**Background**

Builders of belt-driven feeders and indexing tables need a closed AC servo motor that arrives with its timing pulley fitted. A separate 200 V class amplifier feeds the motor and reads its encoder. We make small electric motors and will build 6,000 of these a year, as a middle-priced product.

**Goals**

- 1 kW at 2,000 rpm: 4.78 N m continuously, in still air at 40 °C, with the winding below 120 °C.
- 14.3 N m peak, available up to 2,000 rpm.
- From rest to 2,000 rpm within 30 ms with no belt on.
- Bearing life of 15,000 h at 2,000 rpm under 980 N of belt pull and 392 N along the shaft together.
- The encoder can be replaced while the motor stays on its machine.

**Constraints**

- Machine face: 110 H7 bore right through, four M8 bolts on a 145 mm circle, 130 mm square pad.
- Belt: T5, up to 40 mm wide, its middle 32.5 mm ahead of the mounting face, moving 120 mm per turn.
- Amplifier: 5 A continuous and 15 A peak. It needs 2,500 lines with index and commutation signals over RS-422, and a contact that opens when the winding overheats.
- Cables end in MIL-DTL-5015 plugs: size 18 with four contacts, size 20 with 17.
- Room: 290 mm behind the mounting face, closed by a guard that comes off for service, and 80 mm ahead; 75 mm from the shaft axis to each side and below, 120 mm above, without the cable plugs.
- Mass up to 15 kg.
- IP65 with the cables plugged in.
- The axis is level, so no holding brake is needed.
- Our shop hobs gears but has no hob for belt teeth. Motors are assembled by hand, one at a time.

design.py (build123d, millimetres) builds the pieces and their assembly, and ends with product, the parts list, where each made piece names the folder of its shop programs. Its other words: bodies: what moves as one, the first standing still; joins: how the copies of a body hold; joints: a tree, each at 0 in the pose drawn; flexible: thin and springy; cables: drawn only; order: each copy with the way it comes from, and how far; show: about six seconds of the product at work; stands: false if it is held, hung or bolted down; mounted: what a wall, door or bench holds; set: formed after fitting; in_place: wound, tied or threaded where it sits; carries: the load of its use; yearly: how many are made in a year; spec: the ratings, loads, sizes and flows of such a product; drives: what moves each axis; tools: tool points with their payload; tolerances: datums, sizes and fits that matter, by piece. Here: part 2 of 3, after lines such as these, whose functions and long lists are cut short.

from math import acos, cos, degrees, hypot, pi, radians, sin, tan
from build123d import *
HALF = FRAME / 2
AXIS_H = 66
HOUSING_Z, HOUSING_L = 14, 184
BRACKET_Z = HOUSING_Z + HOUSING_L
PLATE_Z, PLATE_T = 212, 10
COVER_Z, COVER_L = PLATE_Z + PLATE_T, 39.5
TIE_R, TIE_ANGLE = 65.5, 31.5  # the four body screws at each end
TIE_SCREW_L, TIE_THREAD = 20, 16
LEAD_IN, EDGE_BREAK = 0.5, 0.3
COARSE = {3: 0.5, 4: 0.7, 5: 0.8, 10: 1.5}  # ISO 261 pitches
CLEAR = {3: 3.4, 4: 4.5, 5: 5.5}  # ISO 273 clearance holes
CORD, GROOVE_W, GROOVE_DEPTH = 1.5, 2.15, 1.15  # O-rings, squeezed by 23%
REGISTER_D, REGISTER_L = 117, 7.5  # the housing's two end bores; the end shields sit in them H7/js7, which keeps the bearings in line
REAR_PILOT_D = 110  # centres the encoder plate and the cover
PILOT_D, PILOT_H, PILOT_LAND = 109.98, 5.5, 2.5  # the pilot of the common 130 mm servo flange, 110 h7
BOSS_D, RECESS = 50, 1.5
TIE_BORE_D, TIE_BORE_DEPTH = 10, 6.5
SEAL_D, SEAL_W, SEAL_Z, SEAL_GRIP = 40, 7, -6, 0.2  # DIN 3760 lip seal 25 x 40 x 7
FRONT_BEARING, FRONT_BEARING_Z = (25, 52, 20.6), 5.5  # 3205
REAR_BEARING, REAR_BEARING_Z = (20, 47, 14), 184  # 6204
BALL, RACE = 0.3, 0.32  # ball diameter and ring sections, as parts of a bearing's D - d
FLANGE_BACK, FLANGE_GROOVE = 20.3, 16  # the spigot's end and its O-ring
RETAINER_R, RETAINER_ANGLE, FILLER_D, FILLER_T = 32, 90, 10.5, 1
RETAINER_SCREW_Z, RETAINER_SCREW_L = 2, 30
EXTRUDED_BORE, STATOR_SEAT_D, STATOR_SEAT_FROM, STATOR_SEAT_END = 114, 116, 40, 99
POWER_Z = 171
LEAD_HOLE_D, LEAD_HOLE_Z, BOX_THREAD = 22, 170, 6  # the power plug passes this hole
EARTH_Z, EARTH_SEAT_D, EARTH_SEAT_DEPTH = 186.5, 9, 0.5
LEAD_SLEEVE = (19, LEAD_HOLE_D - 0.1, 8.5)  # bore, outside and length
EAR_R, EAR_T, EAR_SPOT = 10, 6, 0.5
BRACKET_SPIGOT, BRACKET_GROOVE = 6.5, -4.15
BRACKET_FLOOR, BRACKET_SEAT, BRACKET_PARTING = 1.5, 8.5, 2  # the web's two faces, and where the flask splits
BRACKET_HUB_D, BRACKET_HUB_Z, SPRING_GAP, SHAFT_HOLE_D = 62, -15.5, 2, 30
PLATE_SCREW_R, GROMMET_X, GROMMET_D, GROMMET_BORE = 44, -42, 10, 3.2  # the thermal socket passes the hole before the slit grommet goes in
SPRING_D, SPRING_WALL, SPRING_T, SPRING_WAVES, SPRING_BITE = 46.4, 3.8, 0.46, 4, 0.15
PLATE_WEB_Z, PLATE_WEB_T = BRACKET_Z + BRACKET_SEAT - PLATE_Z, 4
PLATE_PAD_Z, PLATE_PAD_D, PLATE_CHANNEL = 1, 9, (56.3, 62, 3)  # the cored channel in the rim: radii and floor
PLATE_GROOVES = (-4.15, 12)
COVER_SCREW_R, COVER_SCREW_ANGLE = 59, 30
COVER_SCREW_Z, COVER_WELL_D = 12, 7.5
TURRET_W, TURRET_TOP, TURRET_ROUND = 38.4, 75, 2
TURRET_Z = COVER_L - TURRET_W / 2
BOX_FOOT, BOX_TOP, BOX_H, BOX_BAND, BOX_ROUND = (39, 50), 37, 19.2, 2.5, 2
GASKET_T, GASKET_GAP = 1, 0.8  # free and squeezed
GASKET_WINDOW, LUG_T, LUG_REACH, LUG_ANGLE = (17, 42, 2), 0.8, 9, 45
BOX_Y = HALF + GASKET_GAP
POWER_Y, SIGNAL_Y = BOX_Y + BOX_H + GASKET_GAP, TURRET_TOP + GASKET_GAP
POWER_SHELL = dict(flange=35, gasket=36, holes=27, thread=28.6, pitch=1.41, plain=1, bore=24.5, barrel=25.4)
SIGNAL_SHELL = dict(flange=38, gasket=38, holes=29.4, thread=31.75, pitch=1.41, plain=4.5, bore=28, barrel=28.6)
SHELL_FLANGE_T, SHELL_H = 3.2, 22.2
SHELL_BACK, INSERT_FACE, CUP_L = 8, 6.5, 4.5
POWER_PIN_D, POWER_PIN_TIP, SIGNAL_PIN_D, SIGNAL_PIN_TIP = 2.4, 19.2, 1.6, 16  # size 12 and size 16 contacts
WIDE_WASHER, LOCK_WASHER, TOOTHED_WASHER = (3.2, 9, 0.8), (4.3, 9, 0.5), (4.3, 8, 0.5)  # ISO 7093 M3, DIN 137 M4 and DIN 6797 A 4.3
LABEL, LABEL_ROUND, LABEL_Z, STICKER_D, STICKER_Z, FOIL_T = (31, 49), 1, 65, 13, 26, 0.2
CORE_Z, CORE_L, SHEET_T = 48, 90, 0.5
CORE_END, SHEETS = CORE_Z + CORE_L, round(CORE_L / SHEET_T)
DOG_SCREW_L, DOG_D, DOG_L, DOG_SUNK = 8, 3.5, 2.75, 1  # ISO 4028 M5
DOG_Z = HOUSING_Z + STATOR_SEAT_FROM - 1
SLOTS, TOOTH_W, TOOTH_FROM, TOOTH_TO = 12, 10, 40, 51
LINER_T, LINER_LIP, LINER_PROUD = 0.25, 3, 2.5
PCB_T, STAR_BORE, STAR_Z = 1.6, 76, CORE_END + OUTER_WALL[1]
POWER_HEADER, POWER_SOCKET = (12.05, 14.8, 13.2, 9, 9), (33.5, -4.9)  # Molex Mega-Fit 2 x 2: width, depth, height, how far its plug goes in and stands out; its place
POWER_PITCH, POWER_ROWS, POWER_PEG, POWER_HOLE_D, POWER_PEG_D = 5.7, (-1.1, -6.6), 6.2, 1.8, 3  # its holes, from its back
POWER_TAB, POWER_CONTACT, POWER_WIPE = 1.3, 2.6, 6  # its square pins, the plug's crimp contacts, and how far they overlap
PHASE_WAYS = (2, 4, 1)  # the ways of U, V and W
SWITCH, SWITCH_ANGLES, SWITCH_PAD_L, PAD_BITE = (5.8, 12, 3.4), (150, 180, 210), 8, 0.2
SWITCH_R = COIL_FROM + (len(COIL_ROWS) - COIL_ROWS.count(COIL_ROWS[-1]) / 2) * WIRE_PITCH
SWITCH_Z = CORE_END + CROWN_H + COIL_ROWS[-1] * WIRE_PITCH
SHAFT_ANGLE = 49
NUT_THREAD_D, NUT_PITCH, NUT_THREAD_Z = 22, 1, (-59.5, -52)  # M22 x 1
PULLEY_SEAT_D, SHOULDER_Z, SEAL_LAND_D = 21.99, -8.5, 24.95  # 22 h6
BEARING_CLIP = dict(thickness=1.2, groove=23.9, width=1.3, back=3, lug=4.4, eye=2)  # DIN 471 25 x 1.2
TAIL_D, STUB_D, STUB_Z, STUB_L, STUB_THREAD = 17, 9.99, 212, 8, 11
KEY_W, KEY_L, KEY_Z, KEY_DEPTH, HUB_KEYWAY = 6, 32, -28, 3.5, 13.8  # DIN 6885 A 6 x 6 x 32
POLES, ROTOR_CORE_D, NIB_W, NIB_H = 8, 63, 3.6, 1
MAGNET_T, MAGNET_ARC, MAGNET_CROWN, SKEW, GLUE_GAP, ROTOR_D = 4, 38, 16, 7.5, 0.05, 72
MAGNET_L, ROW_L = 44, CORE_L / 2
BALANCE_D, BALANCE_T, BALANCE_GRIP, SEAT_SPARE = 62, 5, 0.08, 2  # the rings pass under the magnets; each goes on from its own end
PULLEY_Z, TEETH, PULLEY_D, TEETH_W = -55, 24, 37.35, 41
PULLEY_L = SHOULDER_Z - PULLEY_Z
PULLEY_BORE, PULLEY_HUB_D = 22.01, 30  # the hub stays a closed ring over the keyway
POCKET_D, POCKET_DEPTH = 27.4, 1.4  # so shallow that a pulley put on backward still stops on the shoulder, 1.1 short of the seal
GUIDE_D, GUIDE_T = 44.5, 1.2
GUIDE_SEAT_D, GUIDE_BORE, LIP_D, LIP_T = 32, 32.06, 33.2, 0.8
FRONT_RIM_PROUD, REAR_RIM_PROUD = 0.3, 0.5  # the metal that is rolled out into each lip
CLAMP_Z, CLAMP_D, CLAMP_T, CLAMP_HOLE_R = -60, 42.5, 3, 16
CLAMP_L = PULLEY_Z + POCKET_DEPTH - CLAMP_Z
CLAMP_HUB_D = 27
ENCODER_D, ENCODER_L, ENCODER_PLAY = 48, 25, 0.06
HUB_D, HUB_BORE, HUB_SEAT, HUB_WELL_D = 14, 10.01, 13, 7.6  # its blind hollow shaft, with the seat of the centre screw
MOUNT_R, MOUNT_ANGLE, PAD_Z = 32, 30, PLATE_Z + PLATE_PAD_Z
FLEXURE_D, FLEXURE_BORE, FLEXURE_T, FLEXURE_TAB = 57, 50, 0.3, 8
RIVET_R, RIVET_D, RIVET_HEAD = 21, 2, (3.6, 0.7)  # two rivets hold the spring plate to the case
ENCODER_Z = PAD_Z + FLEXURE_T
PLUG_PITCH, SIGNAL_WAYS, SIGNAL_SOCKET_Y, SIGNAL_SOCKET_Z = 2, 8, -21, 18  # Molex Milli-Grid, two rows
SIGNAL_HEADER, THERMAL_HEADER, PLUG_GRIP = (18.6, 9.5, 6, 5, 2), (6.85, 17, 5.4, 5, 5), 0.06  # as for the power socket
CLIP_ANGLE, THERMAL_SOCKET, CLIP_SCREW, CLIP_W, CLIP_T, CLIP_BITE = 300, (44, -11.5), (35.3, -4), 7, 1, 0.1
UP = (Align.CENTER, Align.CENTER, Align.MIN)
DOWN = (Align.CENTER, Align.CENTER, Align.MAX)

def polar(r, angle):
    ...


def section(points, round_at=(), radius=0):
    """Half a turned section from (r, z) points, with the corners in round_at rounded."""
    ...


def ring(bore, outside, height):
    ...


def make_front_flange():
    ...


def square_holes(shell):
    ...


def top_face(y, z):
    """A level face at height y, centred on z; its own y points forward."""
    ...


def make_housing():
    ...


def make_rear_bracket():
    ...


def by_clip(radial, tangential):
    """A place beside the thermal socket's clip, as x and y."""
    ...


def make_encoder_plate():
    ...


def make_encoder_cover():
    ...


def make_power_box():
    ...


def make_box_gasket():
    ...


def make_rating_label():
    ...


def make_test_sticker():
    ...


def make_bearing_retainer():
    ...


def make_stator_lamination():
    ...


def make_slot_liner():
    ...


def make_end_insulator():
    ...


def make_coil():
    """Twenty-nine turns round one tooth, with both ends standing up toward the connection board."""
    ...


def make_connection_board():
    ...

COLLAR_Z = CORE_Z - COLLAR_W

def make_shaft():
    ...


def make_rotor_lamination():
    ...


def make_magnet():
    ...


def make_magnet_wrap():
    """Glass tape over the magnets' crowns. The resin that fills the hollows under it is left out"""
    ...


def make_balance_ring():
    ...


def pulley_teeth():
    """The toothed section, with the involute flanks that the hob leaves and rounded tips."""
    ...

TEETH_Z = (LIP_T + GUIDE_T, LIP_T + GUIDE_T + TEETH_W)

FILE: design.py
def make_pulley(rolled=True):
    """The pulley, with its rims rolled over the belt guides, or before that with the same metal standing straight."""
    seat, bore, pocket, hub = GUIDE_SEAT_D / 2, PULLEY_BORE / 2, POCKET_D / 2, PULLEY_HUB_D / 2
    end = TEETH_Z[1] + GUIDE_T + LIP_T
    if rolled:
        front = [(pocket + LEAD_IN, 0), (LIP_D / 2, 0), (LIP_D / 2, LIP_T), (seat, LIP_T)]
        rear = [(seat, end - LIP_T), (LIP_D / 2, end - LIP_T), (LIP_D / 2, end), (hub, end)]
    else:
        front = [(pocket + LEAD_IN, 0), (pocket + LEAD_IN, -FRONT_RIM_PROUD), (seat, -FRONT_RIM_PROUD)]
        rear = [(seat, end + REAR_RIM_PROUD), (hub, end + REAR_RIM_PROUD)]
    with BuildPart() as pulley:
        revolve(section([*front, *rear, (hub, PULLEY_L),
                         (bore + EDGE_BREAK, PULLEY_L), (bore, PULLEY_L - EDGE_BREAK), (bore, POCKET_DEPTH), (pocket, POCKET_DEPTH), (pocket, LEAD_IN)]), Axis.Z)
        with BuildSketch(Plane.XY.offset(TEETH_Z[0])):
            add(pulley_teeth())
            Circle(seat, mode=Mode.SUBTRACT)
        extrude(amount=TEETH_W)
        with BuildSketch():
            Rectangle(HUB_KEYWAY, KEY_W, align=(Align.MIN, Align.CENTER))
        extrude(amount=PULLEY_L, mode=Mode.SUBTRACT)
    return pulley.part


def make_belt_guide():
    return ring(GUIDE_BORE, GUIDE_D, GUIDE_T)


def make_clamp_plate():
    thread, hub = NUT_THREAD_D / 2, CLAMP_HUB_D / 2
    with BuildPart() as clamp:
        revolve(section([(thread, 0), (CLAMP_D / 2 - LEAD_IN, 0), (CLAMP_D / 2, LEAD_IN), (CLAMP_D / 2, CLAMP_T), (hub, CLAMP_T), (hub, CLAMP_L - LEAD_IN), (hub - LEAD_IN, CLAMP_L),
                         (thread + 0.2, CLAMP_L), (thread, CLAMP_L - 0.2)]), Axis.Z)
        with PolarLocations(CLAMP_HOLE_R, 4):  # for the pin spanner
            Hole(4 / 2)
    return clamp.part


# ======== Bought parts, to their catalogue sizes

def pin_socket(width, depth, height, inside, outside):
    """A shrouded header that opens toward +y, with a slot for its plug's key."""
    with BuildPart() as socket:
        Box(width, depth, height, align=(Align.CENTER, Align.MIN, Align.MIN))
        with Locations((0, depth, height / 2)):
            Box(width - 1.2, 2 * inside, height - 1.2, mode=Mode.SUBTRACT)
        with Locations((0, depth, height)):
            Box(2, 2 * inside, 2, mode=Mode.SUBTRACT)
    return socket.part


def pin_plug(width, depth, height, inside, outside):
    """The crimp housing that fits pin_socket, drawn plugged in."""
    with BuildPart() as plug:
        with Locations((0, depth - inside, height / 2)):
            Box(width - 1.2 + PLUG_GRIP, inside + outside, height - 1.2, align=(Align.CENTER, Align.MIN, Align.CENTER))
        with Locations((0, depth - inside, height - 1)):
            Box(1.9, inside + outside, 1, align=(Align.CENTER, Align.MIN, Align.MIN))
    return plug.part


def power_ways():
    """The four ways of the power socket and its plug, as x and z, in the order of their numbers."""
    return [(side * POWER_PITCH / 2, (POWER_HEADER[2] + row * POWER_PITCH) / 2) for row in (-1, 1) for side in (-1, 1)]


def power_housing(body, way_w):
    with BuildPart() as housing:
        add(body)
        with BuildSketch(Plane.XZ), Locations(*power_ways()):
            Rectangle(way_w, way_w)
        extrude(amount=-POWER_HEADER[1] - POWER_HEADER[4], mode=Mode.SUBTRACT)
    return housing.part


def make_power_socket():
    with BuildPart() as socket:
        add(power_housing(pin_socket(*POWER_HEADER), POWER_TAB))
        with Locations((0, POWER_PEG)):
            Cylinder(POWER_PEG_D / 2 - 0.05, PCB_T + 1, align=DOWN)
    return socket.part


def socket_pin(row):
    """A pin of the lower (0) or upper (1) row, bent down into the board."""
    back, height, tip = POWER_ROWS[row], power_ways()[2 * row][1], POWER_HEADER[1] - POWER_HEADER[3] + POWER_WIPE
    with BuildPart() as pin:
        with BuildLine(Plane.YZ):
            FilletPolyline((back, -PCB_T - 1), (back, height), (tip, height), radius=0.75 * POWER_TAB)
        with BuildSketch(Plane.XY.offset(-PCB_T - 1)), Locations((0, back)):
            Rectangle(POWER_TAB, POWER_TAB)
        sweep()
    return pin.part


def make_plug_contact():
    """A crimp contact, from the plug's face to its back."""
    with BuildPart() as contact, Locations((0, POWER_HEADER[1] - POWER_HEADER[3])):
        Box(POWER_CONTACT, POWER_HEADER[3] + POWER_HEADER[4], POWER_CONTACT, align=(Align.CENTER, Align.MIN, Align.CENTER))
        Box(POWER_TAB, POWER_WIPE + 1, POWER_TAB, align=(Align.CENTER, Align.MIN, Align.CENTER), mode=Mode.SUBTRACT)
    return contact.part


SIGNAL_SOCKET = Location((0, SIGNAL_SOCKET_Y, SIGNAL_SOCKET_Z), (0, 0, 180))


def make_encoder():
    """The encoder's case, with its socket underneath and the rivets of its spring plate."""
    with BuildPart() as case:
        add(ring(HUB_D + ENCODER_PLAY, ENCODER_D, ENCODER_L))
        chamfer(case.edges().filter_by(GeomType.CIRCLE).group_by(SortBy.RADIUS)[-1], LEAD_IN)
        with Locations(SIGNAL_SOCKET):
            add(pin_socket(*SIGNAL_HEADER))
        with PolarLocations(RIVET_R, 2, MOUNT_ANGLE + 90):
            Cylinder(RIVET_D / 2, FLEXURE_T, align=DOWN)
            with Locations((0, 0, -FLEXURE_T)):
                Cylinder(RIVET_HEAD[0] / 2, RIVET_HEAD[1], align=DOWN)
    return case.part


def make_encoder_shaft():
    bore, floor, end = HUB_BORE / 2, STUB_L + 0.5, ENCODER_Z + ENCODER_L - STUB_Z - 1
    with BuildPart() as hub:
        revolve(section([(bore + EDGE_BREAK, 0), (HUB_D / 2, 0), (HUB_D / 2, end), (HUB_WELL_D / 2, end), (HUB_WELL_D / 2, HUB_SEAT), (CLEAR[4] / 2, HUB_SEAT),
                         (CLEAR[4] / 2, floor), (bore, floor), (bore, EDGE_BREAK)]), Axis.Z)
    return hub.part


def make_encoder_spring():
    """A flat ring with two ears for the plate and, square to them, two tabs that are riveted to the encoder's case."""
    with BuildPart() as spring:
        with BuildSketch():
            Circle(FLEXURE_D / 2)
            SlotCenterToCenter(2 * MOUNT_R, FLEXURE_TAB)
            Circle(FLEXURE_BORE / 2, mode=Mode.SUBTRACT)
            with PolarLocations(FLEXURE_BORE / 2 + 1, 2, 90):
                Rectangle(FLEXURE_TAB, FLEXURE_TAB, align=(Align.MAX, Align.CENTER))
            with PolarLocations(MOUNT_R, 2):
                Circle(CLEAR[3] / 2, mode=Mode.SUBTRACT)
            with PolarLocations(RIVET_R, 2, 90):
                Circle(RIVET_D / 2, mode=Mode.SUBTRACT)
        extrude(amount=FLEXURE_T)
    return spring.part


def make_socket_clip():
    """A nylon clip whose foot is screwed to a pad, and whose hook presses the thermal socket onto the web."""
    near, far = (THERMAL_SOCKET[0] - CLIP_SCREW[0] + side * THERMAL_HEADER[0] / 2 for side in (-1, 1))
    top = PLATE_WEB_Z + PLATE_WEB_T + THERMAL_HEADER[2] - PLATE_PAD_Z - CLIP_BITE
    with BuildPart() as clip:
        extrude(section([(-CLIP_W / 2, 0), (near, 0), (near, top), (far, top), (far, -1), (far + CLIP_T, -1), (far + CLIP_T, top + CLIP_T), (near - CLIP_T, top + CLIP_T),
                         (near - CLIP_T, CLIP_T), (-CLIP_W / 2, CLIP_T)]), CLIP_W / 2, both=True)
        Hole(CLEAR[3] / 2)
    return clip.part


POWER_PINS = [(4, 4), (4, -4), (-4, -4), (-4, 4)]  # insert 18-10: U, V, W, earth
SIGNAL_PINS = [polar(9.3, 90 + 30 * k) for k in range(12)] + [polar(4.2, 90 + 72 * k) for k in range(5)]  # 17 ways


def receptacle(shell, pins, pin_d):
    """A box receptacle with its insert, the underside of its flange on z = 0. Its thread is drawn as rings"""
    r, pitch = shell["thread"] / 2, shell["pitch"]
    first, depth = SHELL_FLANGE_T + shell["plain"], 0.55 * pitch
    turns = int((SHELL_H - 1.5 - first) / pitch)
    thread = [p for k in range(turns) for p in ((r - depth, first + k * pitch), (r, first + (k + 0.42) * pitch), (r, first + (k + 0.58) * pitch))]
    with BuildPart() as body:
        with BuildSketch():
            RectangleRounded(shell["flange"], shell["flange"], 3)
            with Locations(*square_holes(shell)):
                Circle(1.6, mode=Mode.SUBTRACT)
        extrude(amount=SHELL_FLANGE_T)
        revolve(section([(0, -SHELL_BACK), (shell["barrel"] / 2, -SHELL_BACK), (shell["barrel"] / 2, 1), (r - depth, 1), *thread, (r - depth, first + turns * pitch),
                         (r - depth, SHELL_H - 0.4), (r - depth - 0.4, SHELL_H), (0, SHELL_H)]), Axis.Z)
        with BuildSketch(Plane.XY.offset(INSERT_FACE)):
            Circle(shell["bore"] / 2)
            with Locations((0, shell["bore"] / 2)):  # polarising key
                Rectangle(2, 2.4, mode=Mode.SUBTRACT)
        extrude(amount=SHELL_H, mode=Mode.SUBTRACT)
        with Locations(*pins):
            Hole(pin_d / 2)
    return body.part


def contact_pin(d, tip):
    """A pin, held in the insert between its collar and its solder cup."""
    with BuildPart() as pin:
        r, cup = d / 2, -SHELL_BACK - CUP_L
        revolve(section([(0, tip), (r, tip), (r, INSERT_FACE + 0.6), (r + 0.4, INSERT_FACE + 0.6), (r + 0.4, INSERT_FACE), (r, INSERT_FACE), (r, -SHELL_BACK),
                         (r + 0.4, -SHELL_BACK), (r + 0.4, cup), (r, cup), (r, cup + 3), (0, cup + 3)], [(r, tip)], r - 0.2), Axis.Z)
    return pin.part


def shell_gasket(shell):
    with BuildPart() as gasket:
        with BuildSketch():
            RectangleRounded(shell["gasket"], shell["gasket"], 2)
            Circle(shell["barrel"] / 2 + 0.2, mode=Mode.SUBTRACT)
            with Locations(*square_holes(shell)):
                Circle(1.6, mode=Mode.SUBTRACT)
        extrude(amount=GASKET_T)
    return gasket.part


def cap_screw(d, length):
    """ISO 4762."""
    head, key = {4: (7, 3), 5: (8.5, 4)}[d]
    with BuildPart() as screw:
        revolve(section([(0, -length), (0.38 * d, -length), (d / 2, 0.12 * d - length), (d / 2, 0), (head / 2, 0), (head / 2, 0.9 * d), (head / 2 - 0.1 * d, d), (0, d)]), Axis.Z)
        with BuildSketch(Plane.XY.offset(d)):
            RegularPolygon(key / 2, 6, major_radius=False)
        extrude(amount=-0.55 * d, mode=Mode.SUBTRACT)
    return screw.part


def make_dog_screw():
    thread = DOG_SCREW_L - DOG_L
    with BuildPart() as screw:
        revolve(section([(0, -DOG_SCREW_L), (DOG_D / 2, -DOG_SCREW_L), (DOG_D / 2, -thread), (2, -thread), (2.5, 0.5 - thread), (2.5, -0.5), (2, 0), (0, 0)]), Axis.Z)
        with BuildSketch():
            RegularPolygon(2.5 / 2, 6, major_radius=False)
        extrude(amount=-3, mode=Mode.SUBTRACT)
    return screw.part


def pan_screw(length):
    """ISO 7045 M3."""
    with BuildPart() as screw:
        revolve(section([(0, -length), (1.15, -length), (1.5, 0.36 - length), (1.5, 0), (2.8, 0), (2.8, 2.4), (0, 2.4)], [(2.8, 2.4)], 1.3), Axis.Z)
        with BuildSketch(Plane.XY.offset(2.4)):
            Rectangle(3, 0.7)
            Rectangle(0.7, 3)
        extrude(amount=-1.3, mode=Mode.SUBTRACT)
    return screw.part


def ball_rows(bearing, rows, play=0):
    """Each row of balls and its cage as one ring"""
    bore, outside, width = bearing
    with BuildPart() as balls:
        with Locations(*[(0, 0, width / 2 + (k - (rows - 1) / 2) * 0.42 * width) for k in range(rows)]):
            Torus((bore + outside) / 4, BALL * (outside - bore) / 2 + play)
    return balls.part


def inner_race(bearing, rows=1):
    bore, outside, width = bearing
    with BuildPart() as race:
        add(ring(bore, bore + RACE * (outside - bore), width))
        add(ball_rows(bearing, rows, 0.02), mode=Mode.SUBTRACT)
    return race.part


def outer_race(bearing, rows=1):
    """The outer ring, with the balls and both shields."""
    bore, outside, width = bearing
    with BuildPart() as race:
        add(ring(outside - RACE * (outside - bore), outside, width))
        chamfer(race.edges().filter_by(GeomType.CIRCLE).group_by(SortBy.RADIUS)[-1], 0.3)
        add(ball_rows(bearing, rows))
        with Locations((0, 0, 0.5), (0, 0, width - 1.5)):
            add(ring(bore + RACE * (outside - bore) + 0.2, outside - 2, 1))
    return race.part


def o_ring(spigot):
    with BuildPart() as cord:
        Torus((spigot - CORD) / 2, CORD / 2)
    return cord.part


def make_shaft_seal():
    r, lip = (SEAL_D + SEAL_GRIP) / 2, SEAL_LAND_D / 2 - SEAL_GRIP
    with BuildPart() as seal:
        revolve(section([(lip + 0.6, 0), (r, 0), (r, SEAL_W - 0.6), (r - 0.6, SEAL_W), (r - 2, SEAL_W), (r - 2, 2), (lip + 3, 2), (lip + 3, 6), (lip + 1, 6), (lip, 5), (lip, 4.5), (lip + 1.2, 2)],
                        [(r, 0)], 0.8), Axis.Z)
    return seal.part


def circlip(size):
    r, back, lug = size["groove"] / 2, size["back"], size["lug"] / 2
    with BuildPart() as clip:
        with BuildSketch():
            with Locations((0, -0.2 * back)):
                Circle(r + 0.8 * back)
            with Locations((-lug - 0.4, r + lug - 0.2), (lug + 0.4, r + lug - 0.2)):
                Circle(lug)
                Circle(size["eye"] / 2, mode=Mode.SUBTRACT)
            Circle(r, mode=Mode.SUBTRACT)
            Rectangle(1.4, 2 * r, align=(Align.CENTER, Align.MIN), mode=Mode.SUBTRACT)
        extrude(amount=size["thickness"])
    return clip.part


def make_wave_spring():
    """One open turn of waved strip, drawn a little higher than the gap that it presses against."""
    rise = SPRING_GAP + 2 * SPRING_BITE - SPRING_T
    edges = [Spline(*[(*polar(r, angle), rise * (1 - cos(radians(SPRING_WAVES * angle))) / 2 - SPRING_BITE) for angle in range(4, 360, 8)]).edge()
             for r in (SPRING_D / 2 - SPRING_WALL, SPRING_D / 2)]
    with BuildPart() as spring:
        extrude(Face.make_surface_from_curves(*edges), SPRING_T, dir=(0, 0, 1))
    return spring.part


def make_key():
    with BuildPart() as key:
        with BuildSketch(top_face(0, 0)):
            SlotOverall(KEY_L, KEY_W, rotation=90)
        extrude(amount=KEY_W)
    return key.part


def make_grommet():
    """Slit along one side, so that it goes round the leads after they have passed the bracket."""
    r, bore, wall = GROMMET_D / 2, GROMMET_BORE / 2, BRACKET_SEAT - BRACKET_FLOOR
    with BuildPart() as grommet:
        revolve(section([(bore, -wall - 2.5), (r - 0.5, -wall - 2.5), (r + 0.6, -wall), (r, -wall), (r, 0), (r + 1.5, 0), (r + 1.5, 1.5), (bore, 1.5)]), Axis.Z)
        Box(GROMMET_D, 0.1, 4 * wall, align=(Align.MIN, Align.CENTER, Align.CENTER), mode=Mode.SUBTRACT)
    return grommet.part


def make_toothed_washer():
    """Drawn pressed flat"""
    bore, outside, thickness = TOOTHED_WASHER
    with BuildPart() as washer:
        add(ring(bore, outside, thickness))
        with PolarLocations(outside / 2, 8):
            Box(2, 1.2, 4 * thickness, mode=Mode.SUBTRACT)
    return washer.part


def make_earth_lug():
    with BuildPart() as lug:
        with BuildSketch():
            Circle(3.6)
            Rectangle(3.4, LUG_REACH - 3, align=(Align.CENTER, Align.MIN))
            Circle(2.15, mode=Mode.SUBTRACT)
        extrude(amount=LUG_T)
        with BuildSketch(Plane.XZ.offset(-LUG_REACH)), Locations((0, 1.8)):
            Circle(1.7)
            Circle(1.15, mode=Mode.SUBTRACT)
        extrude(amount=4)
    return lug.part


def make_thermal_switch():
    with BuildPart() as switch:
        Box(*SWITCH, align=UP)
        fillet(switch.edges().filter_by(Axis.Z), 1)
    return switch.part


def make_switch_pad():
    """Drawn nearly as squeezed"""
    with BuildPart() as pad:
        Box(SWITCH[0], SWITCH_PAD_L, STAR_Z - SWITCH_Z - SWITCH[2] + 2 * PAD_BITE, align=UP)
    return pad.part


def make_hole_filler():
    with BuildPart() as filler:
        Cylinder(FILLER_D / 2, FILLER_T, align=UP)
    return filler.part


# ======== Places

MOTOR = Location(Plane((0, 0, AXIS_H), x_dir=(-1, 0, 0), z_dir=(0, 1, 0)))
FLIP = Rot(180, 0, 0)
FRONT, REAR, ABOVE, BELOW = [0, -1, 0], [0, 1, 0], [0, 0, 1], [0, 0, -1]


def station(z, angle=0):
    return MOTOR * Location((0, 0, z), (0, 0, angle))


def on_shaft(z, angle=0):
    return station(z, SHAFT_ANGLE + angle)


def circle_of(r, count, first, z):
    return [station(z) * Pos(*polar(r, first + 360 / count * k)) for k in range(count)]


def on_top(y, z):
    return MOTOR * Location(top_face(y, z))


def point(x, y, z):
    return [round(v, 2) for v in (MOTOR * Pos(x, y, z)).position]


def way(x, y, z):
    return [-x, z, y]


SIGNAL_Z = COVER_Z + TURRET_Z
GROOVE_MIDDLE = GROOVE_W / 2
SPIGOT_LANDS = (-1, GROOVE_W + 1)  # before and behind an O-ring's groove
GASKET_SUNK = (GASKET_T - GASKET_GAP) / 2
WEB_TOP = PLATE_Z + PLATE_WEB_Z + PLATE_WEB_T
MAGNET_PLACES = [(CORE_Z + row * ROW_L + (ROW_L - MAGNET_L) / 2, k * 360 / POLES + (row - 0.5) * SKEW) for row in range(2) for k in range(POLES)]

if __name__ == "__main__":
    stator_sheet, rotor_sheet, liner, coil, insulator = make_stator_lamination(), make_rotor_lamination(), make_slot_liner(), make_coil(), make_end_insulator()
    magnet, balance_ring, guide, filler = make_magnet(), make_balance_ring(), make_belt_guide(), make_hole_filler()
    switch, switch_pad = make_thermal_switch(), make_switch_pad()
    short_pin, long_pin, plug_contact = socket_pin(0), socket_pin(1), make_plug_contact()
    body_screw, retainer_screw, plate_screw, cover_screw = cap_screw(5, TIE_SCREW_L), cap_screw(5, RETAINER_SCREW_L), cap_screw(4, 12), cap_screw(4, 20)
    box_screw, turret_screw, encoder_screw, washer = pan_screw(30), pan_screw(10), pan_screw(6), ring(*WIDE_WASHER)
    housing_ring, plate_ring = o_ring(REGISTER_D), o_ring(REAR_PILOT_D)
    power_pin, signal_pin = contact_pin(POWER_PIN_D, POWER_PIN_TIP), contact_pin(SIGNAL_PIN_D, SIGNAL_PIN_TIP)
    power, signal = on_top(POWER_Y, POWER_Z), on_top(SIGNAL_Y, SIGNAL_Z)
    power_header = station(STAR_Z + PCB_T) * Pos(*POWER_SOCKET)
    thermal_header = station(WEB_TOP, CLIP_ANGLE) * Pos(*THERMAL_SOCKET)
    earth = on_top(HALF - EARTH_SEAT_DEPTH + TOOTHED_WASHER[2], EARTH_Z)
    assembly = Compound(children=[
        station(HOUSING_Z) * make_housing(),  # Housing-1
        station(0) * make_front_flange(),  # Front flange-1
        station(BRACKET_Z) * make_rear_bracket(),  # Rear bracket-1
        station(PLATE_Z) * make_encoder_plate(),  # Encoder plate-1
        station(COVER_Z) * make_encoder_cover(),  # Encoder cover-1
        *[place * FLIP * body_screw for place in circle_of(TIE_R, 4, TIE_ANGLE, TIE_BORE_DEPTH)],  # Body screw
        *[place * body_screw for place in circle_of(TIE_R, 4, TIE_ANGLE, BRACKET_Z + EAR_T)],  # Body screw
        *[place * plate_screw for place in circle_of(PLATE_SCREW_R, 3, 0, PAD_Z)],  # Plate screw
        *[place * cover_screw for place in circle_of(COVER_SCREW_R, 3, COVER_SCREW_ANGLE, COVER_Z + COVER_SCREW_Z)],  # Cover screw
        *[station(z + GROOVE_MIDDLE) * housing_ring for z in (FLANGE_GROOVE, BRACKET_Z + BRACKET_GROOVE)],  # Housing O-ring
        *[station(PLATE_Z + z + GROOVE_MIDDLE) * plate_ring for z in PLATE_GROOVES],  # Plate O-ring
        on_top(HALF, LABEL_Z) * make_rating_label(),  # Rating label-1
        on_top(HALF, STICKER_Z) * make_test_sticker(),  # Test sticker-1
        station(SEAL_Z) * make_shaft_seal(),  # Shaft seal-1
        station(FRONT_BEARING_Z) * outer_race(FRONT_BEARING, 2),  # Front bearing outer-1
        on_shaft(FRONT_BEARING_Z) * inner_race(FRONT_BEARING, 2),  # Front bearing inner-1
        station(REAR_BEARING_Z) * outer_race(REAR_BEARING),  # Rear bearing outer-1
        on_shaft(REAR_BEARING_Z) * inner_race(REAR_BEARING),  # Rear bearing inner-1
        station(FRONT_BEARING_Z + FRONT_BEARING[2]) * make_bearing_retainer(),  # Bearing retainer-1
        *[place * FLIP * retainer_screw for place in circle_of(RETAINER_R, 3, RETAINER_ANGLE, RETAINER_SCREW_Z)],  # Retainer screw
        *[place * filler for place in circle_of(RETAINER_R, 3, RETAINER_ANGLE, RECESS - PILOT_H)],  # Hole filler
        station(REAR_BEARING_Z + REAR_BEARING[2]) * make_wave_spring(),  # Wave spring-1
        *[station(CORE_Z + k * SHEET_T) * stator_sheet for k in range(SHEETS)],  # Stator lamination
        station(CORE_Z) * FLIP * insulator,  # End insulator-1
        station(CORE_END) * insulator,  # End insulator-2
        *[station(CORE_Z - LINER_PROUD, (k + 0.5) * 360 / SLOTS) * liner for k in range(SLOTS)],  # Slot liner
        *[station(CORE_Z, k * 360 / SLOTS) * coil for k in range(SLOTS)],  # Stator coil
        station(STAR_Z) * make_connection_board(),  # Connection board-1
        power_header * make_power_socket(),  # Power socket-1
        *[power_header * Pos(x, 0) * short_pin for x, _ in power_ways()[:2]],  # Short socket pin
        *[power_header * Pos(x, 0) * long_pin for x, _ in power_ways()[2:]],  # Long socket pin
        power_header * power_housing(pin_plug(*POWER_HEADER), POWER_CONTACT),  # Power plug-1
        *[power_header * Pos(x, 0, z) * plug_contact for x, z in (power_ways()[number - 1] for number in PHASE_WAYS)],  # Plug contact
        on_top(HALF - DOG_SUNK, DOG_Z) * make_dog_screw(),  # Dog screw-1
        on_top(HALF - LEAD_IN - LEAD_SLEEVE[2], LEAD_HOLE_Z) * ring(*LEAD_SLEEVE),  # Lead sleeve-1

        *[station(SWITCH_Z, angle) * Pos(SWITCH_R, 0) * switch for angle in SWITCH_ANGLES],  # Thermal switch
        *[station(SWITCH_Z + SWITCH[2] - PAD_BITE, angle) * Pos(SWITCH_R, 0) * switch_pad for angle in SWITCH_ANGLES],  # Switch pad
        station(BRACKET_Z + BRACKET_SEAT) * Pos(GROMMET_X, 0) * make_grommet(),  # Grommet-1
        on_shaft(0) * make_shaft(),  # Shaft-1
        *[on_shaft(CORE_Z + k * SHEET_T) * rotor_sheet for k in range(SHEETS // 2)],  # Rotor lamination
        *[on_shaft(CORE_Z + (k + 1) * SHEET_T, 180) * FLIP * rotor_sheet for k in range(SHEETS // 2, SHEETS)],  # Rotor lamination
        *[on_shaft(z, angle) * magnet for z, angle in MAGNET_PLACES],  # Rotor magnet
        on_shaft(CORE_Z) * make_magnet_wrap(),  # Magnet wrap-1
        *[on_shaft(z) * balance_ring for z in (COLLAR_Z - BALANCE_T, CORE_END)],  # Balance ring
        on_shaft(FRONT_BEARING_Z - BEARING_CLIP["thickness"]) * circlip(BEARING_CLIP),  # Bearing circlip-1
        on_shaft(KEY_Z) * Pos(0, NUT_THREAD_D / 2 - KEY_DEPTH) * make_key(),  # Key-1
        on_shaft(PULLEY_Z, 90) * make_pulley(),  # Pulley-1
        *[on_shaft(PULLEY_Z + z) * guide for z in (LIP_T, TEETH_Z[1])],  # Belt guide
        on_shaft(CLAMP_Z) * make_clamp_plate(),  # Clamp plate-1
        on_shaft(STUB_Z) * make_encoder_shaft(),  # Encoder shaft-1
        on_shaft(STUB_Z + HUB_SEAT) * cap_screw(4, 12),  # Hub screw-1
        station(ENCODER_Z) * make_encoder(),  # Encoder-1
        station(PAD_Z, MOUNT_ANGLE) * make_encoder_spring(),  # Encoder spring-1
        *[place * encoder_screw for place in circle_of(MOUNT_R, 2, MOUNT_ANGLE, ENCODER_Z)],  # Encoder screw
        station(ENCODER_Z) * SIGNAL_SOCKET * pin_plug(*SIGNAL_HEADER),  # Signal plug-1
        station(PAD_Z, CLIP_ANGLE) * Pos(*CLIP_SCREW) * make_socket_clip(),  # Socket clip-1
        station(PAD_Z + CLIP_T, CLIP_ANGLE) * Pos(*CLIP_SCREW) * encoder_screw,  # Encoder screw-3
        thermal_header * pin_socket(*THERMAL_HEADER),  # Thermal socket-1
        thermal_header * pin_plug(*THERMAL_HEADER),  # Thermal plug-1
        on_top(TURRET_TOP - GASKET_SUNK, SIGNAL_Z) * shell_gasket(SIGNAL_SHELL),  # Encoder receptacle gasket-1
        signal * receptacle(SIGNAL_SHELL, SIGNAL_PINS, SIGNAL_PIN_D),  # Encoder receptacle-1
        *[signal * Pos(x, y) * signal_pin for x, y in SIGNAL_PINS],  # Encoder pin
        *[signal * Pos(x, y, SHELL_FLANGE_T) * turret_screw for x, y in square_holes(SIGNAL_SHELL)],  # Receptacle screw
        earth * Pos(0, 0, -TOOTHED_WASHER[2]) * make_toothed_washer(),  # Toothed washer-1
        earth * Rot(0, 0, -LUG_ANGLE) * make_earth_lug(),  # Earth lug-1
        earth * Pos(0, 0, LUG_T) * ring(*LOCK_WASHER),  # Lock washer-1
        earth * Pos(0, 0, LUG_T + LOCK_WASHER[2]) * cap_screw(4, 8),  # Earth screw-1
        on_top(HALF - GASKET_SUNK, POWER_Z) * make_box_gasket(),  # Box gasket-1
        on_top(BOX_Y, POWER_Z) * make_power_box(),  # Power box-1
        on_top(BOX_Y + BOX_H - GASKET_SUNK, POWER_Z) * shell_gasket(POWER_SHELL),  # Power receptacle gasket-1
        power * receptacle(POWER_SHELL, POWER_PINS, POWER_PIN_D),  # Power receptacle-1
        *[power * Pos(x, y) * power_pin for x, y in POWER_PINS],  # Power pin
        *[power * Pos(x, y, SHELL_FLANGE_T) * washer for x, y in square_holes(POWER_SHELL)],  # Box washer
        *[power * Pos(x, y, SHELL_FLANGE_T + WIDE_WASHER[2]) * box_screw for x, y in square_holes(POWER_SHELL)],  # Box screw
    ])


def copies(piece, last, first=1):
    return [f"{piece}-{k}" for k in range(first, last + 1)]


def put(names, side, travel):
    return {"put": [names] if isinstance(names, str) else names, "from": side, "travel": travel}


def thread(d, pitch, start, end, male=False):
    return {"male": male, "d": d, "pitch": pitch, "from": list(start), "to": list(end)}


def fit(d, z, size):
    """The ISO 286 fit of a round face: its class, or, where the face is drawn inside its band, the two limits from the whole millimetre."""
    return {"at": [d / 2, 0, z], "size": size if isinstance(size, str) else [round(round(d) - d + limit, 3) for limit in size]}


def lead(d, colour, *stops):
    """A wire through (place, heading) pairs in the motor's coordinates."""
    return {"d": d, "finish": f"{colour} plastic", "through": [["stator", point(*place), way(*heading)] for place, heading in stops]}


STATOR_STACK, ROTOR_STACK = copies("Stator lamination", SHEETS), copies("Rotor lamination", SHEETS)
COILS, MAGNETS, LINERS = copies("Stator coil", SLOTS), copies("Rotor magnet", len(MAGNET_PLACES)), copies("Slot liner", SLOTS)
SOCKET_PINS = copies("Short socket pin", 2) + copies("Long socket pin", 2)
BLACK = "#2b282a paint"
POWER_NAME = "MS3102 size 18 box receptacle, insert 18-10P, 4 pins, 500 V 23 A"
SIGNAL_NAME = "MS3102 size 20 box receptacle, 17 pins, 13 A"
SOCKET_NAME = "Molex Mega-Fit right-angle header 76825-0004, 4 ways, 600 V 23 A, 120 C"
PLUG_NAME = "Molex Mega-Fit plug 171692-0104 with crimp contacts, 600 V 23 A, 120 C"
ENCODER_NAME = ("incremental servo encoder 48 mm on its own bearings, blind hollow shaft 10, spring plate for 1.5 of end float, "
                "2500 lines with index and 8-pole commutation, RS-422, 5 V 0.2 A, to 120 C")
FRONT_BEARING_NAME = "double-row angular contact ball bearing 3205-2Z, 25 x 52 x 20.6, C 22 kN"
POWER_CUP_Y, SIGNAL_CUP_Y = POWER_Y - SHELL_BACK - CUP_L, SIGNAL_Y - SHELL_BACK - CUP_L
UPWARD, REARWARD = (0, 1, 0), (0, 0, 1)


def power_cup(pin, y=POWER_CUP_Y):
    return (POWER_PINS[pin][0], y, POWER_Z - POWER_PINS[pin][1]), UPWARD


def phase_lead(colour, pin, middle_y):
    """From a way of the power plug in one S, which gives as the plug is pushed home, through the lead hole to its cup."""
    across, up = power_ways()[PHASE_WAYS[pin] - 1]
    x, z = POWER_SOCKET[0] + across, STAR_Z + PCB_T + up
    (cup_x, _, cup_z), _ = power_cup(pin)
    return lead(2.3, colour, ((x, POWER_SOCKET[1] + POWER_HEADER[1] + POWER_HEADER[4], z), UPWARD), (((x + cup_x) / 2, middle_y, (z + cup_z) / 2), (-1, 0.2, (cup_z - z) / 30)),
                power_cup(pin, STATOR_SEAT_D / 2), power_cup(pin))


def earth_lead():
    """From the lug in a curl inside the box, long enough to push the box aside for the earth screw."""
    y, (dz, dx) = HALF + 2.3, polar(1, LUG_ANGLE)
    return lead(2.3, "green", ((LUG_REACH * dx, HALF + 1.8, EARTH_Z - LUG_REACH * dz), (dx, 0, -dz)), ((12.5, y, POWER_Z - 4), (0, 0, -1)), ((5.5, y, POWER_Z - 11), (-1, 0, 0)),
                ((0.6, y, POWER_Z - 9), (-1, 0, 1)), power_cup(3))


# Power leads: soldered to the receptacle and crimped on the bench. They stand 5 or more from the bracket's hub, and need no loops
POWER_LEADS = [phase_lead("red", 0, 41), phase_lead("white", 1, 41), phase_lead("black", 2, 35), earth_lead()]


def signal_cup(pin):
    return (pin[0], SIGNAL_CUP_Y, SIGNAL_Z - pin[1]), UPWARD


def signal_lead(k, colour, pin):
    """From way k of the plug, folded back on itself so that the cover can stand 60 off while it is plugged in, and up to its cup."""
    x, r = (k // 2 - (SIGNAL_WAYS - 1) / 2) * PLUG_PITCH, FOLD_R - (k % 2 - 0.5) * PLUG_PITCH
    return lead(1, colour, ((x, PLUG_Y, FOLD_Z - r), (0, -1, 0)), ((x, PLUG_Y - r, FOLD_Z), REARWARD), ((x, PLUG_Y, FOLD_Z + r), UPWARD), ((x, 0, FOLD_Z + r), UPWARD), signal_cup(pin))


# Encoder leads: supply, six pairs and the screen. The last two cups are the thermal switches'
FOLD_R = 7
PLUG_Y, FOLD_Z = SIGNAL_SOCKET_Y - SIGNAL_HEADER[1] - SIGNAL_HEADER[4], ENCODER_Z + SIGNAL_SOCKET_Z + SIGNAL_HEADER[2] / 2 + FOLD_R
SIGNAL_COLOURS = ["red", "black", *(colour for colour in ("brown", "grey", "orange", "blue", "#7a4fa0", "white") for _ in "+-"), "black"]
SIGNAL_CUPS = [pin for k in range(0, len(SIGNAL_PINS), 2) for pin in sorted(sorted(SIGNAL_PINS)[k:k + 2], key=lambda p: p[1])]
SIGNAL_LEADS = [signal_lead(k, colour, pin) for k, (colour, pin) in enumerate(zip(SIGNAL_COLOURS, SIGNAL_CUPS))]


def switch_end(angle, side, heading):
    """Where a lead leaves a thermal switch toward the axis (heading -1), or enters it (1)."""
    place = Vector(SWITCH_R - SWITCH[0] / 2, side * SWITCH[1] / 4, SWITCH_LEAD_Z).rotate(Axis.Z, angle)
    return tuple(place), (*polar(heading, angle), 0)


def around(r, angle, z):
    return (*polar(r, angle), z), (*polar(1, angle + 90), 0)


def thermal_end(side, along):
    """A way of the thermal socket or of its plug, that far from the socket's back."""
    return (*by_clip(THERMAL_SOCKET[0] - side * 1.5, THERMAL_SOCKET[1] + along), WEB_TOP + THERMAL_HEADER[2] / 2), (*by_clip(0, 1), 0)


def switch_lead(angle, side):
    """From an outer switch through the board's bore and the grommet, and round the encoder to the thermal socket."""
    y = -side * GROMMET_BORE / 4
    return lead(THERMAL_LEAD_D, "yellow", switch_end(angle, side, -1), ((*polar(THERMAL_WAY_R, angle + 4 * side), STAR_Z), REARWARD), ((GROMMET_X, y, REAR_BEARING_Z + 6), REARWARD),
                ((GROMMET_X, y, PAD_Z), REARWARD), around(-GROMMET_X - side, 195, PAD_Z + 8 - side), around(-GROMMET_X - side, 250, PAD_Z + 8), thermal_end(side, 0))


def thermal_lead(side, pin):
    """From the thermal plug to its cup, apart from the encoder's leads."""
    reach = THERMAL_HEADER[1] + THERMAL_HEADER[4]
    (x, y, _), _ = thermal_end(side, reach + 5)
    return lead(THERMAL_LEAD_D, "yellow", thermal_end(side, reach), ((x, y, PAD_Z + 6), REARWARD), ((x - 4, y + 14, FOLD_Z - side), UPWARD), signal_cup(pin))


# Thermal leads, double insulated: two links put the three switches in series
THERMAL_LEAD_D, THERMAL_WAY_R, THERMAL_LINK_R, SWITCH_LEAD_Z = 1.4, 32.5, 37, SWITCH_Z + SWITCH[2] / 2
THERMAL_LEADS = [*(lead(THERMAL_LEAD_D, "yellow", switch_end(a, 1, -1), around(THERMAL_LINK_R, (a + b) / 2, SWITCH_LEAD_Z), switch_end(b, -1, 1)) for a, b in zip(SWITCH_ANGLES, SWITCH_ANGLES[1:])),
                 switch_lead(SWITCH_ANGLES[0], -1), switch_lead(SWITCH_ANGLES[-1], 1), thermal_lead(1, SIGNAL_CUPS[-2]), thermal_lead(-1, SIGNAL_CUPS[-1])]

product = {
    "name": "AC servo motor, 130 mm frame, 1 kW, with timing pulley",
    "yearly": 6000,
    "pieces": {
        "Housing": {"folder": "housing", "material": "aluminium 6063-T6", "finish": BLACK},
        "Front flange": {"folder": "front_flange", "material": "cast iron", "finish": "cast iron"},  # bare where it is turned, painted grey where it is cast
        "Rear bracket": {"folder": "rear_bracket", "material": "cast iron", "finish": BLACK},
        "Encoder plate": {"folder": "encoder_plate", "material": "aluminium A380", "finish": BLACK},
        "Encoder cover": {"folder": "encoder_cover", "material": "aluminium A380", "finish": BLACK},
        "Power box": {"folder": "power_box", "material": "aluminium A380", "finish": BLACK},
        "Box gasket": {"folder": "box_gasket", "material": "rubber NBR", "finish": "black rubber"},
        "Rating label": {"folder": "rating_label", "material": "PET", "finish": "#8fe3e0 plastic"},
        "Test sticker": {"folder": "test_sticker", "material": "PET", "finish": "#eeeccc plastic"},
        "Bearing retainer": {"folder": "bearing_retainer", "material": "mild steel S235", "finish": "zinc steel"},
        "Stator lamination": {"folder": "stator_lamination", "material": "electrical steel M400-50A", "finish": "steel"},
        "End insulator": {"folder": "end_insulator", "material": "PBT-GF30 V0", "finish": "#d9c98f plastic"},
        "Slot liner": {"folder": "slot_liner", "material": "PET", "finish": "white plastic"},
        "Connection board": {"folder": "connection_board", "material": "FR4", "finish": "green plastic"},
        "Shaft": {"folder": "shaft", "material": "steel C45", "finish": "steel", "threads": [thread(NUT_THREAD_D, NUT_PITCH, (0, 0, NUT_THREAD_Z[0]), (0, 0, NUT_THREAD_Z[1]), True)]},
        "Rotor lamination": {"folder": "rotor_lamination", "material": "electrical steel M400-50A", "finish": "steel"},
        "Balance ring": {"folder": "balance_ring", "material": "aluminium 6061-T6", "finish": "aluminium"},
        "Pulley": {"folder": "pulley", "material": "steel C45", "finish": "steel", "set": True},
        "Belt guide": {"folder": "belt_guide", "material": "steel DC01", "finish": "#6b443c paint"},
        "Clamp plate": {"folder": "clamp_plate", "material": "steel C45", "finish": "steel",
                        "threads": [thread(NUT_THREAD_D, NUT_PITCH, (0, 0, CLAMP_L), (0, 0, 0))]},
        # The wire is bought on the spool and needle-wound on the finished core
        "Stator coil": {"bought": "enamelled copper winding wire 1.12 mm, grade 2, class F, 29 turns", "material": "copper", "finish": "copper", "grams": 58},
        "Rotor magnet": {"bought": "sintered NdFeB arc magnet N35SH, 150 C, r31.5, crown R16, 4 thick, 38 deg, 44 long, nickel plated", "material": "neodymium", "finish": "nickel", "grams": 23},
        "Magnet wrap": {"bought": "resin-impregnated glass banding tape 0.25 x 20, two layers", "material": "glass", "finish": "#d8cf9a plastic", "grams": 18},
        "Front bearing outer": {"bought": FRONT_BEARING_NAME, "material": "bearing steel 100Cr6", "finish": "steel", "grams": 135},
        "Front bearing inner": {"bought": FRONT_BEARING_NAME, "material": "bearing steel 100Cr6", "finish": "steel", "grams": 45},
        "Rear bearing outer": {"bought": "BEARING 6204"}, "Rear bearing inner": {"bought": "BEARING 6204"},
        "Wave spring": {"bought": "wave spring for a 47 mm bearing, four waves of 3.8 x 0.46, free height 3.8, 129 N at 2.0", "material": "spring steel", "finish": "blackened steel", "grams": 1.8, "flexible": True},
        "Bearing circlip": {"bought": "circlip DIN 471 25 x 1.2", "material": "spring steel", "finish": "blackened steel", "grams": 1.9, "flexible": True},
        "Key": {"bought": "parallel key DIN 6885 A 6 x 6 x 32", "material": "steel C45", "finish": "steel", "grams": 8.7},
        "Shaft seal": {"bought": "radial shaft lip seal DIN 3760 25 x 40 x 7 NBR", "material": "rubber NBR", "finish": "black rubber", "grams": 9},
        "Housing O-ring": {"bought": "ORING 114x1.5"}, "Plate O-ring": {"bought": "ORING 107x1.5"},
        "Hole filler": {"bought": "epoxy potting resin", "material": "resin", "finish": "#5e5e62 plastic", "grams": 0.2},
        "Thermal switch": {"bought": "bimetal thermal switch 130 C, normally closed, 250 V 2 A, in a cap of reinforced insulation (4 kV) with double-insulated leads, 12 x 5.8 x 3.4",
                           "material": "PBT-GF30", "finish": "white plastic", "grams": 1.5},
        "Switch pad": {"bought": "self-adhesive silicone sponge strip 8 x 11, cut to 5.8, squeezed to 7.8", "material": "silicone", "finish": "#b5523a plastic", "grams": 0.2},
        "Grommet": {"bought": "slit push-in rubber grommet for a 10 mm hole in a 7 mm wall, bore 3.2", "material": "rubber NBR", "finish": "black rubber", "grams": 1},
        "Lead sleeve": {"bought": "rubber sleeving 22 x 19, cut to 8.5", "material": "rubber NBR", "finish": "black rubber", "grams": 1},
        "Encoder": {"bought": ENCODER_NAME, "material": "aluminium", "finish": "aluminium", "grams": 95},
        "Encoder shaft": {"bought": ENCODER_NAME, "material": "stainless steel 303", "finish": "steel", "grams": 20},
        "Encoder spring": {"bought": ENCODER_NAME, "material": "stainless spring steel 301", "finish": "steel", "grams": 2, "flexible": True},
        "Signal plug": {"bought": "Molex Milli-Grid keyed plug, 16 ways, with crimp contacts, 105 C", "material": "PA6", "finish": "black plastic", "grams": 1},
        "Thermal socket": {"bought": "Molex Micro-Fit 43640 wire housing, 2 ways, with crimp pins, 600 V 5 A, 105 C", "material": "PA6", "finish": "black plastic", "grams": 0.7},
        "Thermal plug": {"bought": "Molex Micro-Fit 43645 plug, 2 ways, with crimp contacts, 600 V 5 A, 105 C", "material": "PA6", "finish": "black plastic", "grams": 0.5},
        "Socket clip": {"bought": "nylon screw-down clip for 7 x 5.4, M3", "material": "PA6", "finish": "white plastic", "grams": 0.2, "flexible": True},
        "Power socket": {"bought": SOCKET_NAME, "material": "PA6", "finish": "black plastic", "grams": 2},
        "Short socket pin": {"bought": SOCKET_NAME, "material": "brass", "finish": "chrome", "grams": 0.3},
        "Long socket pin": {"bought": SOCKET_NAME, "material": "brass", "finish": "chrome", "grams": 0.4},
        "Power plug": {"bought": PLUG_NAME, "material": "PA6", "finish": "black plastic", "grams": 2},
        "Plug contact": {"bought": PLUG_NAME, "material": "copper", "finish": "chrome", "grams": 0.7},
        "Power receptacle": {"bought": POWER_NAME, "material": "aluminium", "finish": "#4a412a paint", "grams": 26},
        "Power pin": {"bought": POWER_NAME, "material": "brass", "finish": "chrome", "grams": 1.3},
        "Encoder receptacle": {"bought": SIGNAL_NAME, "material": "aluminium", "finish": "#757d70 paint", "grams": 30},
        "Encoder pin": {"bought": SIGNAL_NAME, "material": "brass", "finish": "chrome", "grams": 0.6},
        "Power receptacle gasket": {"bought": "flange gasket for MS3102 size 18, 1 thick", "material": "rubber CR", "finish": "black rubber", "grams": 1},
        "Encoder receptacle gasket": {"bought": "flange gasket for MS3102 size 20, 1 thick", "material": "rubber CR", "finish": "black rubber", "grams": 1},
        "Earth lug": {"bought": "crimp ring terminal M4, 1.5 mm2", "material": "copper", "finish": "zinc steel", "grams": 0.4},
        "Toothed washer": {"bought": "toothed lock washer DIN 6797 A 4.3", "material": "spring steel", "finish": "zinc steel", "grams": 0.1},
        "Box washer": {"bought": "wide washer ISO 7093 M3, captive on its screw", "material": "mild steel S235", "finish": "blackened steel", "grams": 0.35},
        "Lock washer": {"bought": "DIN137 M4"},
        "Body screw": {"bought": "ISO4762 M5x20", "finish": "blackened steel"},
        "Retainer screw": {"bought": "ISO4762 M5x30", "finish": "blackened steel"},
        "Plate screw": {"bought": "ISO4762 M4x12", "finish": "blackened steel"},
        "Cover screw": {"bought": "ISO4762 M4x20", "finish": "blackened steel"},
        "Hub screw": {"bought": "ISO4762 M4x12", "finish": "blackened steel"},
        "Earth screw": {"bought": "ISO4762 M4x8", "finish": "zinc steel"},
        "Dog screw": {"bought": "dog-point set screw ISO 4028 M5 x 8", "material": "alloy steel 42CrMo4", "finish": "blackened steel", "grams": 0.8,
                      "threads": [thread(5, COARSE[5], (0, 0, 0), (0, 0, DOG_L - DOG_SCREW_L), True)]},
        "Box screw": {"bought": "ISO7045 M3x30", "finish": "blackened steel"},
        "Receptacle screw": {"bought": "ISO7045 M3x10", "finish": "blackened steel"},
        "Encoder screw": {"bought": "ISO7045 M3x6", "finish": "zinc steel"},
    },
    "bodies": {
        "stator": ["Housing-1"],
        "rotor": ["Shaft-1", *ROTOR_STACK, *MAGNETS, "Magnet wrap-1", *copies("Balance ring", 2), "Front bearing inner-1", "Rear bearing inner-1", "Bearing circlip-1",
                  "Key-1", "Pulley-1", *copies("Belt guide", 2), "Clamp plate-1", "Encoder shaft-1", "Hub screw-1"],
    },
    "joins": [
        # Both cores are stacked from sheet with a bonding varnish, and baked
        *[[a, b, "glue"] for stack in (STATOR_STACK, ROTOR_STACK) for a, b in zip(stack, stack[1:])],
        # The stator is shrunk and bonded into the housing, and the rotor core is bonded to the shaft so that its tab has no play
        [STATOR_STACK[SHEETS // 2], "Housing-1", "press"], [STATOR_STACK[-1], "Housing-1", "glue"], [ROTOR_STACK[SHEETS // 2], "Shaft-1", "glue"],
        # The impregnating varnish bonds liners, insulators and coils
        *[[liner, STATOR_STACK[SHEETS // 2], "glue"] for liner in LINERS],
        *[[coil, f"End insulator-{k}", "glue"] for coil in COILS for k in (1, 2)],
        ["End insulator-1", STATOR_STACK[0], "glue"], ["End insulator-2", STATOR_STACK[-1], "glue"],
        *[[coil, "Connection board-1", "solder"] for coil in COILS],
        *[[switch, COILS[angle * SLOTS // 360], "glue"] for switch, angle in zip(copies("Thermal switch", 3), SWITCH_ANGLES)],
        *[[f"Switch pad-{k}", f"Thermal switch-{k}", "glue"] for k in (1, 2, 3)],
        *[[magnet, ROTOR_STACK[SHEETS // 4 + k // POLES * SHEETS // 2], "glue"] for k, magnet in enumerate(MAGNETS)],
        *[["Magnet wrap-1", magnet, "glue"] for magnet in MAGNETS],
        *[[name, "Shaft-1", "press"] for name in ("Balance ring-1", "Balance ring-2", "Front bearing inner-1", "Rear bearing inner-1")],
        *[[guide, "Pulley-1", "stake"] for guide in copies("Belt guide", 2)],
        ["Shaft seal-1", "Front flange-1", "press"], ["Grommet-1", "Rear bracket-1", "snap"], ["Lead sleeve-1", "Housing-1", "glue"],
        # Low-strength thread-locker (3 MPa): the clamp plate is tightened to 15 N m, and comes off with under 30. It also seals the dog screw.
        # The earth screw and the box screws go in dry; the other screws have the locker too, unlisted
        ["Clamp plate-1", "Shaft-1", "glue"], ["Hub screw-1", "Shaft-1", "glue"], ["Dog screw-1", "Housing-1", "glue"],
        *[[filler, "Front flange-1", "glue"] for filler in copies("Hole filler", 3)],
        *[[pin, "Connection board-1", "solder"] for pin in SOCKET_PINS], ["Socket clip-1", "Thermal socket-1", "clamp"], ["Encoder-1", "Encoder spring-1", "stake"],
        # Latches that a finger undoes
        ["Power plug-1", "Power socket-1", "press"], ["Signal plug-1", "Encoder-1", "press"], ["Thermal plug-1", "Thermal socket-1", "press"],
        ["Rating label-1", "Housing-1", "glue"], ["Test sticker-1", "Housing-1", "glue"],
    ],
    "joints": [{"name": "shaft", "type": "hinge", "on": "stator", "moves": "rotor", "at": point(0, 0, FRONT_BEARING_Z + FRONT_BEARING[2] / 2), "axis": FRONT}],
    # 116 turns a phase (0.46 ohm, 3.4 mH) under eight poles give 1.05 N m an ampere cold and 0.97 hot; 2,000 rpm is 12,000 degrees a second.
    # At that speed the peak torque takes 15 A and 152 V between lines. Rated load loses 105 W, 44 of them in the copper:
    # in still air of 40 C and with no cooling plate the frame stays near 82 C and the winding near 100 C
    "drives": [{"joint": "shaft", "by": ["Stator coil-1", "Rotor magnet-1"], "rated": 4.78, "peak": 14.3, "speed": 12000, "brake": False}],
    "tools": [{"on": "Pulley-1", "at": point(0, 0, PULLEY_Z + sum(TEETH_Z) / 2), "payload_kg": 100}],  # it lifts nothing: this is the rated belt pull of 980 N
    # Phases: from the amplifier (200 V class, 4.9 A rated, 15 A peak) by pins A, B and C (23 A), three 1.5 mm2 leads and the power plug (23 A) to the connection board,
    #   which puts four coils in series for each phase and closes the star. Earth: pin D, by the green and yellow lead to its lug, which its own screw presses
    #   through a toothed washer onto a bare seat of the housing; end shields, cover and power box stand on bare faces.
    # Encoder: 5 V, 0.2 A from the amplifier by the 17-pin receptacle and the 16-way plug; A, B, Z, U, V and W go back as RS-422 pairs.
    # Thermal switches: three in series, by two yellow leads and their own plug to two of the 17 pins; the amplifier cuts the phases when one opens.
    #   Their reinforced insulation, and 7.8 of air up to the board, keep the mains from the encoder's cable.
    # There is no brake; fuses, overload trip and stop circuit are the amplifier's.
    "cables": POWER_LEADS + SIGNAL_LEADS + THERMAL_LEADS,
    "order": [
        {"group": "star board", "steps": [{"put": ["Connection board-1"]}, put(["Power socket-1", *SOCKET_PINS], REAR, 10)]},
        {"group": "wound stator", "steps": [
            {"put": STATOR_STACK[:1]}, *[put(sheet, REAR, 10) for sheet in STATOR_STACK[1:]],
            put("End insulator-1", FRONT, 20), put("End insulator-2", REAR, 20), put(LINERS, REAR, 130),
            {"put": COILS, "in_place": "wound"}, put(copies("Thermal switch", 3), REAR, 20), put(copies("Switch pad", 3), REAR, 20), put("@star board", REAR, 15)]},
        {"group": "rotor", "steps": [
            {"put": ["Shaft-1"]}, put("Balance ring-1", FRONT, 120), *[put(sheet, REAR, 200) for sheet in ROTOR_STACK], put("Balance ring-2", REAR, 90),
            *[put(magnet, way(*polar(1, SHAFT_ANGLE + angle), 0), 15) for magnet, (_, angle) in zip(MAGNETS, MAGNET_PLACES)],
            {"put": ["Magnet wrap-1"], "in_place": "wound"}, put(["Rear bearing inner-1", "Rear bearing outer-1"], REAR, 45)]},
        {"group": "drive end", "steps": [
            {"put": ["Front flange-1"]}, put(["Front bearing outer-1", "Front bearing inner-1"], REAR, 25), put("Bearing retainer-1", REAR, 15),
            put(copies("Retainer screw", 3), FRONT, 45), {"put": copies("Hole filler", 3), "in_place": "poured"}, put("Housing O-ring-1", REAR, 15),
            put("@rotor", REAR, 105), put("Bearing circlip-1", FRONT, 80), put("Shaft seal-1", FRONT, 80)]},
        {"group": "pulley", "steps": [{"put": ["Pulley-1"]}, put("Belt guide-1", FRONT, 10), put("Belt guide-2", REAR, 10)]},
        {"group": "rear end", "steps": [{"put": ["Rear bracket-1"]}, put("Wave spring-1", FRONT, 25), put("Housing O-ring-2", FRONT, 20)]},
        {"group": "sealed plate", "steps": [{"put": ["Encoder plate-1"]}, put("Plate O-ring-1", FRONT, 10), put("Plate O-ring-2", REAR, 10)]},
        {"group": "cover", "steps": [
            {"put": ["Encoder cover-1"]}, put("Encoder receptacle gasket-1", ABOVE, 10),
            put(["Encoder receptacle-1", *copies("Encoder pin", len(SIGNAL_PINS))], ABOVE, 25), put(copies("Receptacle screw", 4), ABOVE, 35)]},
        *[{"group": f"box screw {k}", "steps": [{"put": [f"Box screw-{k}"]}, put(f"Box washer-{k}", BELOW, 35)]} for k in (1, 2, 3, 4)],
        # The housing is warmed to 120 C, and the dog guides the core's notch
        {"put": ["Housing-1"]}, put("Dog screw-1", ABOVE, 15), put("@wound stator", FRONT, 170), put("Lead sleeve-1", ABOVE, 15),
        # The receptacle comes with its leads, lug and plug on. They pass the box and its gaskets, the plug goes down the lead hole, and the lug is screwed down
        put("Toothed washer-1", ABOVE, 10), put("Earth lug-1", ABOVE, 10), put("Lock washer-1", ABOVE, 10), put("Earth screw-1", ABOVE, 15),
        put("Box gasket-1", ABOVE, 10), put("Power box-1", ABOVE, 15), put("Power receptacle gasket-1", ABOVE, 10), put(["Power receptacle-1", *copies("Power pin", 4)], ABOVE, 25),
        *[put(f"@box screw {k}", ABOVE, 50) for k in (1, 2, 3, 4)],
        # A finger pushes the plug home through the open rear end
        {"put": ["Power plug-1", *copies("Plug contact", 3)], "path": [way(0, POWER_HEADER[3] + 0.3, 0), way(0, 0, 45)]},
        put("@drive end", FRONT, 220), put(copies("Body screw", 4), FRONT, 35),
        # The thermal socket is drawn through the bracket and the plate as each goes on; in between, the slit grommet goes round its leads
        put("@rear end", REAR, 45), put(copies("Body screw", 8, 5), REAR, 30), put("Grommet-1", REAR, 20),
        put("@sealed plate", REAR, 25), put(copies("Plate screw", 3), REAR, 35),
        put("Thermal socket-1", REAR, 25), put("Socket clip-1", REAR, 25),
        put(["Encoder-1", "Encoder shaft-1", "Encoder spring-1"], REAR, 25), put(copies("Encoder screw", 3), REAR, 40),
        put("Signal plug-1", way(0, -1, 0), 10), {"put": ["Thermal plug-1"], "path": [way(*by_clip(0, THERMAL_HEADER[3] + 0.3), 0), way(0, 0, 35)]},
        # With the encoder live, the rotor is turned in the hollow shaft until the commutation signals match the magnets, and locked
        put("Hub screw-1", REAR, 35),
        put("@cover", REAR, 30), put(copies("Cover screw", 3), REAR, 55),
        put("Key-1", way(*polar(1, SHAFT_ANGLE + 90), 0), 15), put("@pulley", FRONT, 65), put("Clamp plate-1", FRONT, 25),
        put(["Rating label-1", "Test sticker-1"], ABOVE, 10),
    ],
    "show": [{"move": {"shaft": 90}, "seconds": 0.8}, {"move": {"shaft": 360}, "seconds": 1.2}, {"move": {"shaft": 0}, "seconds": 1.4}, {"move": {"shaft": 1080}, "seconds": 2.6, "steady": True}],
